Maintenance fitters and machine builders need a taper lock bush that fixes a belt pulley to a 25 mm keyed shaft. They keep pulleys with the common size 2517 hub and change them on the machine, where there is no room for a press or a puller. The bush is sold boxed with whatever is needed to tighten and release it.

The usual drive is a 15 kW motor at 1,450 rpm, with a service factor of 1.5. It runs indoors, in dust, behind a guard. Hub, shaft and key belong to the user.

The hub has a cone of 8° included angle, 85.7 mm across at its large face and 44.5 mm long. Three half holes, parallel to the shaft, open into the cone on an 82.6 mm circle. One is plain and blind, open at the large face. The other two, 95° either side of it, are threaded 1/2 BSW (12.7 mm, 12 threads an inch). The key is 8 × 7 to DIN 6885 and runs the length of the hub.

| Target or limit | Value |
|---|---|
| Yearly volume | 20,000 kits |
| Shaft diameter accepted | 24.875 to 25.0 mm |
| Torque held without the key | at least 150 Nm |
| Peak torque with the key | at least 300 Nm |
| Run-out added to the pulley | at most 0.1 mm |
| Projection past either hub face | at most 3 mm |
| Fitting and removal | from the large face, with hand tools |
| Reuse | at least 10 fittings |
| Storage | 12 months boxed in a dry store, no rust |

## Design

## What the hub and the drive ask

The motor gives 15,000 W / 151.8 rad/s = 99 Nm. With the service factor that is 148 Nm, which the grip alone should hold. The key is there for the 300 Nm peaks.

The hub settles the outside: an 8° cone, 85.7 mm at the large face, tapering to 79.5 mm over 44.5 mm. Its half threads call for 1/2 BSW screws that push the bush inward. I tighten them to 50 Nm. With a torque factor of 0.127 to 0.17, each screw gives 50 / (0.127 to 0.17 × 0.0127 m), or about 23 to 31 kN. The low figure is the case for grip, the high one for strength.

With dry friction of 0.15, two screws at 23 kN load the cone with 46 / (sin 4° + 0.15 cos 4°) = 210 kN. The 4° half angle is below the friction angle of 8.5°, so the cone locks itself and needs a positive means of release.

## Closing a solid ring onto a loose shaft

The shaft must slide in by hand, so the bore is 25 E8, 25.040 to 25.073 mm. An H7 bore could start at 25.000 mm, and its coating would then stop a full-size shaft. The price of E8 is up to 0.198 mm of play on a 24.875 mm shaft, which the bush has to close.

| Way to close | What happens | Verdict |
|---|---|---|
| One slit only | 22.4 mm of iron has to bend, opposite the slit | too stiff |
| Two loose halves | no bending, but a split in this plane cuts the removal thread in two, and the fitter has two pieces to line up | rejected |
| One slit, with a relief slot opposite | a 7.45 mm hinge bends | chosen |

The squeeze on each half is 210 kN / π = 67 kN. Yielding right through at 250 N/mm², a 22.4 mm section would use 250 × 44.5 × 22.4² / 4 / 23.7 mm = 59 kN of it. The 7.45 mm hinge, 31.2 mm from the axis, uses 4.9 kN by the same sum.

The relief slot reaches 27.5 mm from the axis, and the removal thread begins at 34.95 mm. The hinge is the metal between them. Moving it outward also reduces its angle: 0.198 / 31.2 = 0.0063 rad, against 0.0084 rad without the slot.

The slit is 1.5 mm wide. At the rim it closes by 0.0063 × 74 mm = 0.47 mm with rigid halves, so it stays open and the shaft remains the stop.

## Three half holes, each with one job

The bush carries the other halves of the hub's holes.

- **Two pockets, 13.2 mm, plain and blind.** Each screw runs in the hub's thread and pushes on the pocket's floor. The 0.25 mm of play a side is small against the 1.36 mm thread depth, so the pocket keeps the screw in mesh.
- **One threaded half hole, opposite the slit.** It faces the hub's plain hole. A screw moved here pushes on the hub's floor and drives the bush out. At the same friction, release takes 210 × (0.15 cos 4° − sin 4°) = 17 kN after the lowest tightening force, and 17 × 31 / 23 = 23 kN after the highest. One screw gives 23 to 31 kN at 50 Nm, so it must be well oiled for this. The thread runs right through, so chips can fall out.

The pockets are 25 mm deep at full diameter and keep the drill's point. Below the full diameter, 19.5 mm of iron carries the thrust. Over a mean arc of about 18 mm, the shear is 31,000 / (18 × 19.5) = 88 N/mm², against about 250 / √3 = 144 N/mm² at yield.

The pattern is uneven, so all three holes line up with the hub's in one position only.

## Screws that disappear

A screw head wider than the thread cannot go down a half hole, so the screws are headless. At 25.4 mm long, they have 17.9 mm of full thread. The hub's half thread then sees about 31,000 / (π × 12.7 / 2 × 17.9) = 87 N/mm². A 19 mm screw would raise that to about 135 N/mm².

With its dome on the pocket floor, the screw ends 2.6 mm below the bush's large face. The domed end is 9.8 mm across, under the thread's root, so it clears the hub's half thread. The socket takes a 6 mm key. The kit is the bush and these two screws, which also release it; whether the box must hold the hexagon key too has to be asked of the buyer.

## Keeping the key out of the slit

A keyway across the slit would narrow as the bush closes and would pinch the key. I put it 55° from the removal hole, wholly in one half, with 10 mm of iron between the corner of its floor and the plane of the relief slot. It is 8 JS9 wide and 3.3 to 3.5 mm deep.

At 300 Nm the key alone would carry 300 / 0.0125 = 24 kN. On about 3 mm of flank height and 42.9 mm of length, that is 186 N/mm² in compression, under the iron's yield at 250 N/mm².

## Material and making

The bush is of ductile iron for the sake of its hinge. On the loosest shaft the hinge bends to a surface strain of 0.32%, and grey iron GJL-250 can break at 0.3%. Grey iron would be easier to drill, tap, broach and saw, because its chips are shorter.

| Piece | Count | Material | Process |
|---|---|---|---|
| Bush | 1 | ductile iron, EN-GJS-400-15, black phosphated and oiled | sand cast, turned, drilled and tapped, broached, sawn |
| Set screw, 1/2 BSW × 1 in, domed point | 2 | alloy steel 42CrMo4, hardened to 45H, blackened and oiled | bought |

What each step asks of the bush:

- **Casting:** the cone's 4° a side serves as draft. The blank is cast solid, since a core for a 25 mm bore less its machining stock would be thin.
- **Turning:** bore and cone are finished in one chucking, to hold run-out to 0.05 mm. The cone's edges have 0.6 mm chamfers, the bore's 0.8 mm.
- **Drilling:** half holes leave the drill unsupported on the open side, so a jig fills that side.
- **Broaching:** the keyway runs straight through.
- **Sawing:** slit and relief lie in one plane, have one width and run the full length. They come last, so the ring is stiff and true for every earlier cut and for gauging.
- **Coating:** phosphate adds about 5 µm a face, which leaves the bore above 25.0 mm. The screws are not electroplated, as that can embrittle steel of this hardness.

## Fitting and release

1. Degrease cone, bore, hub and shaft.
2. Put the bush in the hub with the half holes matched. Oil the screws and start them by hand.
3. Slide hub and bush over the shaft and its key, and line up the pulley.
4. Tighten the screws in turn to 50 Nm, tap the large face through a block, and tighten again.
5. Fill the empty removal hole with grease against dirt.
6. To release, take out both screws, oil one and drive it into the removal hole.

## Check against the brief

| Target | Verdict |
|---|---|
| 20,000 a year | not costed; about 80 bushes a day over 250 days |
| Shaft 24.875 to 25.0 mm | met for entry and closing: 0.04 to 0.198 mm of play before coating |
| 150 Nm without key | to be tested; even pressure would give 0.15 × 210 kN × 12.5 mm = 390 Nm, and with uneven contact I estimate 220 Nm |
| 300 Nm with key | to be tested; 186 N/mm² on the key's flank |
| Run-out 0.1 mm | to be tested when clamped; 0.05 mm allowed as turned |
| Projection 3 mm | met on a hub of nominal size: 0.198 / (2 tan 4°) = 1.4 mm of draw, 0.2 mm for the bush's cone tolerance and 0.3 mm for its length tolerance make 1.9 mm at the small face; a few tenths at most at the large |
| Hand tools, large face | fitting met: 6 mm hexagon key, torque wrench, hammer and block; removal to be tested after long service, as the 17 to 23 kN holds only for friction of 0.15 and grows with it |
| 10 fittings | to be tested; on the loosest shafts the hinge keeps a set, which may leave the bore tight for a full-size one |
| 12 months without rust | to be tested |

**The hinge is the weak spot.** If it bends over a length equal to its thickness, its surface strain is half the closing angle: 0.20% on the smallest h9 shaft and 0.32% at 24.875 mm. Grey iron could crack at the second, whereas EN-GJS-400-15 stretches by about 15% before it breaks. It yields at about 0.15%, though, so the hinge keeps a set, which narrows the bore. Shafts of h9 or closer strain the hinge less, but the brief goes down to 24.875 mm, so this stays open. A bush cracked at the hinge must be replaced. The set that the hinge keeps over 10 fittings has to be tested on the loosest shaft. If it cracks there, or the bore ends up too tight for a 25.0 mm shaft, the relief slot must end in a wider round hole, which spreads the bend over more length.

**The grip depends on a dry bore, and the hub on a dry cone.** Oil in the bore lowers the torque held; oil on the cone raises the load that tries to burst the hub.

**The domes first touch the pocket floors on a narrow line.** They will bed into the iron, so the screws need a torque check after the first half hour under load.

design.py (build123d, millimetres) builds the pieces and their assembly, and ends with product, the parts list, where each made piece names the folder of its shop programs. Its other words: bodies: what moves as one, the first standing still; order: each copy with the way it comes from, and how far; show: about six seconds of the product at work; beside: lies by the product; part_of: the larger machine; limbs: a latch, tab or flap that bends as part of its piece; yearly: how many are made in a year; spec: the ratings, loads, sizes and flows of such a product; tolerances: datums, sizes and fits that matter, by piece.

FILE: design.py
from math import cos, degrees, radians, sin, tan

from build123d import *


# Cone: taper bush 2517, 8 degrees included
big_d = 85.7
length = 44.5
half_angle = 4
rim_chamfer = 0.6
cone_fit = "js8"  # on the large end; it moves the seat in the hub by 0.2 either way
cone_angle_limit = 0.03  # plus or minus, on the included angle
cone_run_out = 0.05  # to the bore

# Bore 25 E8 for a keyed shaft, with the DIN 6885 keyway for a key 8 x 7
shaft_d = 25
least_shaft_d = shaft_d - 0.125
bore_d = shaft_d + 0.04  # the lower limit of E8; H8 on this size gives its band
bore_band = 0.033
bore_chamfer = 0.8  # the same at the small face
key_width = 8
key_fit = "JS9"
key_depth = 3.3  # runs right through
key_depth_band = 0.2  # plus only; the floor lies in the middle of it
key_symmetry = 0.05  # to the bore
key_angle = -55  # from the removal hole

# Slit, and the relief slot that leaves a hinge under the removal hole
slit_width = 1.5
relief_reach = 27.5  # from the axis; the same over the whole length

# Thread of the screws (medium class) and of the removal hole (normal class): BS 84, 1/2 BSW, drawn plain at its major diameter
thread_d = 12.7
pitch = 25.4 / 12
tap_drill = 10.5

# Half holes, on the hole circle of taper hub 2517
hole_circle = 82.6
hole_position = 0.2  # of all three, as one pattern
pocket_angle = 95  # either side of the removal hole, 85 from the slit
pocket_d = 13.2  # close to the screw, to keep it in the hub's half thread
pocket_depth = 25
drill_point = 118
countersink_d = 13.2

# Oval-point socket set screw, bought
screw_length = 25.4
end_d = 9.8  # under the thread's root; the same at the socket end
dome_height = 3
neck_height = 0.4
lead_angle = 35  # of the cones that start the thread
socket_af = 6.08  # ISO 4026 socket for a key of 6
socket_depth = 8
screw_thrust = 31000  # N, the most that the rated 50 Nm gives on a well oiled screw

bush_roll = 31.5
screw_places = [(59.8, -26.8), (61.2, -9.3)]

small_d = big_d - 2 * length * tan(radians(half_angle))
key_reach = bore_d / 2 + key_depth + key_depth_band / 2
hole_r = hole_circle / 2
pocket_places = [(hole_r * cos(radians(a)), hole_r * sin(radians(a))) for a in (pocket_angle, -pocket_angle)]
hinge_x = (relief_reach + hole_r - thread_d / 2) / 2
grip_angle = degrees((bore_d + bore_band - least_shaft_d) / hinge_x)  # closes the largest bore onto the smallest shaft
dome_z = screw_length - dome_height
dome_r = ((end_d / 2) ** 2 + dome_height**2) / (2 * dome_height)
neck_z = dome_z - neck_height
lead = (thread_d - end_d) / 2 / tan(radians(lead_angle))
on_its_cone = Pos(0, 0, small_d / 2 * cos(radians(half_angle))) * Rot(90 - half_angle, 0, 0) * Rot(0, 0, 90 + bush_roll)
hinge = Axis((hinge_x, 0, length / 2), (0, 0, -1)).located(on_its_cone)


def make_bush():
    """Small face on z = 0, removal hole toward +x, slit toward -x."""
    with BuildPart() as bush:
        with BuildSketch(Plane.XZ) as wall:
            Polygon((bore_d / 2, 0), (small_d / 2, 0), (big_d / 2, length), (bore_d / 2, length), align=None)
            chamfer(wall.vertices().sort_by(Axis.X)[-2:], rim_chamfer)
            chamfer(wall.vertices().sort_by(Axis.X)[:2], bore_chamfer)
        revolve(axis=Axis.Z)

        # Plain pockets: the screws run in the hub's half threads and push on these floors
        point_height = pocket_d / 2 / tan(radians(drill_point / 2))
        with Locations((0, 0, length - pocket_depth)), Locations(*pocket_places):
            Cylinder(pocket_d / 2, pocket_depth, align=(Align.CENTER, Align.CENTER, Align.MIN), mode=Mode.SUBTRACT)
            Cone(0, pocket_d / 2, point_height, align=(Align.CENTER, Align.CENTER, Align.MAX), mode=Mode.SUBTRACT)

        # Removal hole: a screw in this half thread jacks the bush out; it runs right through
        with Locations((hole_r, 0, length)):
            CounterSinkHole(thread_d / 2, countersink_d / 2, counter_sink_angle=90)

        # Keyway, relief slot and slit
        with BuildSketch():
            Rectangle(key_reach, key_width, rotation=key_angle, align=(Align.MIN, Align.CENTER))
            Rectangle(relief_reach, slit_width, align=(Align.MIN, Align.CENTER))
            Rectangle(big_d / 2, slit_width, align=(Align.MAX, Align.CENTER))
        extrude(amount=length, mode=Mode.SUBTRACT)
    return bush.part


def make_set_screw():
    """Socket end on z = 0, point up."""
    r, end_r = thread_d / 2, end_d / 2
    with BuildPart() as screw:
        with BuildSketch(Plane.XZ):
            with BuildLine():
                Polyline((0, screw_length), (0, 0), (end_r, 0), (r, lead), (r, neck_z - lead), (end_r, neck_z), (end_r, dome_z))
                RadiusArc((end_r, dome_z), (0, screw_length), -dome_r)
            make_face()
        revolve(axis=Axis.Z)

        # Hexagon socket
        with BuildSketch():
            RegularPolygon(socket_af / 2, 6, major_radius=False)
        extrude(amount=socket_depth, mode=Mode.SUBTRACT)
    return screw.part


if __name__ == "__main__":
    bush, set_screw = make_bush(), make_set_screw()
    assembly = Compound(children=[
        on_its_cone * bush,  # Bush-1
        *[Pos(x, y, 0) * set_screw for x, y in screw_places],  # Set screw
    ])

screws = ["Set screw-1", "Set screw-2"]
product = {
    "name": "Taper bush 2517 with two set screws",
    "yearly": 20000,
    "part_of": "belt pulley drive",
    "pieces": {
        "Bush": {"folder": "bush", "material": "cast iron EN-GJS-400-15", "finish": "blackened steel",
                 "threads": [{"male": False, "d": thread_d, "pitch": pitch, "from": [hole_r, 0, length], "to": [hole_r, 0, 0]}]},
        "Set screw": {"bought": "socket set screw 1/2 BSW x 1 in, oval point, hardened to 45H, blackened and oiled",
                      "material": "alloy steel 42CrMo4", "finish": "blackened steel", "grams": 16.4,
                      "threads": [{"male": True, "d": thread_d, "pitch": pitch, "from": [0, 0, 0], "to": [0, 0, neck_z]}]},
    },
    "bodies": {"bush": ["Bush-1"]},
    "beside": screws,
    "limbs": [{"name": "grip", "of": "Bush-1", "box": [[-big_d, -big_d, -1], [big_d, 0, length + 1]],
               "at": hinge.position, "axis": hinge.direction, "range": [0, grip_angle]}],
    "order": [{"put": ["Bush-1"]}, {"put": screws, "from": [0, 0, 1], "travel": 30}],
    "show": [{"move": {"grip": grip_angle}, "seconds": 2}, {"move": {"grip": 0}, "seconds": 1}] * 2,
    "spec": {
        "grams": 1560,
        "mates": [["Bush-1", "taper bush 2517"], ["Bush-1", "keyed hub 25"], *[[copy, "1/2-12 BSW"] for copy in ["Bush-1", *screws]]],
        "loads": [{"on": screw, "newtons": screw_thrust, "way": [0, 0, -1]} for screw in screws],
    },
    # All is gauged before the bush is slit. Datums: large face, bore, removal hole
    "tolerances": {"Bush": {
        "general": "ISO 2768-mK; cone to 2517 ring gauge",
        "datums": [[0, big_d / 3, length], [0, 0, length / 2], [hole_r, 0, length / 2]],
        "cone": {"d": big_d, "size": cone_fit, "angle": [2 * half_angle - cone_angle_limit, 2 * half_angle + cone_angle_limit],
                 "run_out": cone_run_out, "ra": 1.6},
        "keyway": {"w": key_width, "size": key_fit, "depth": [key_depth, key_depth + key_depth_band], "symmetry": key_symmetry, "ra": 3.2},
        "features": [{"at": [0, 0, length / 2], "d": bore_d, "size": "H8", "ra": 1.6},
                     {"at": [hole_r, 0, length / 2], "d": thread_d, "position": hole_position},
                     *[{"at": [x, y, length - pocket_depth / 2], "d": pocket_d, "size": "H12", "position": hole_position} for x, y in pocket_places]],
    }},
}
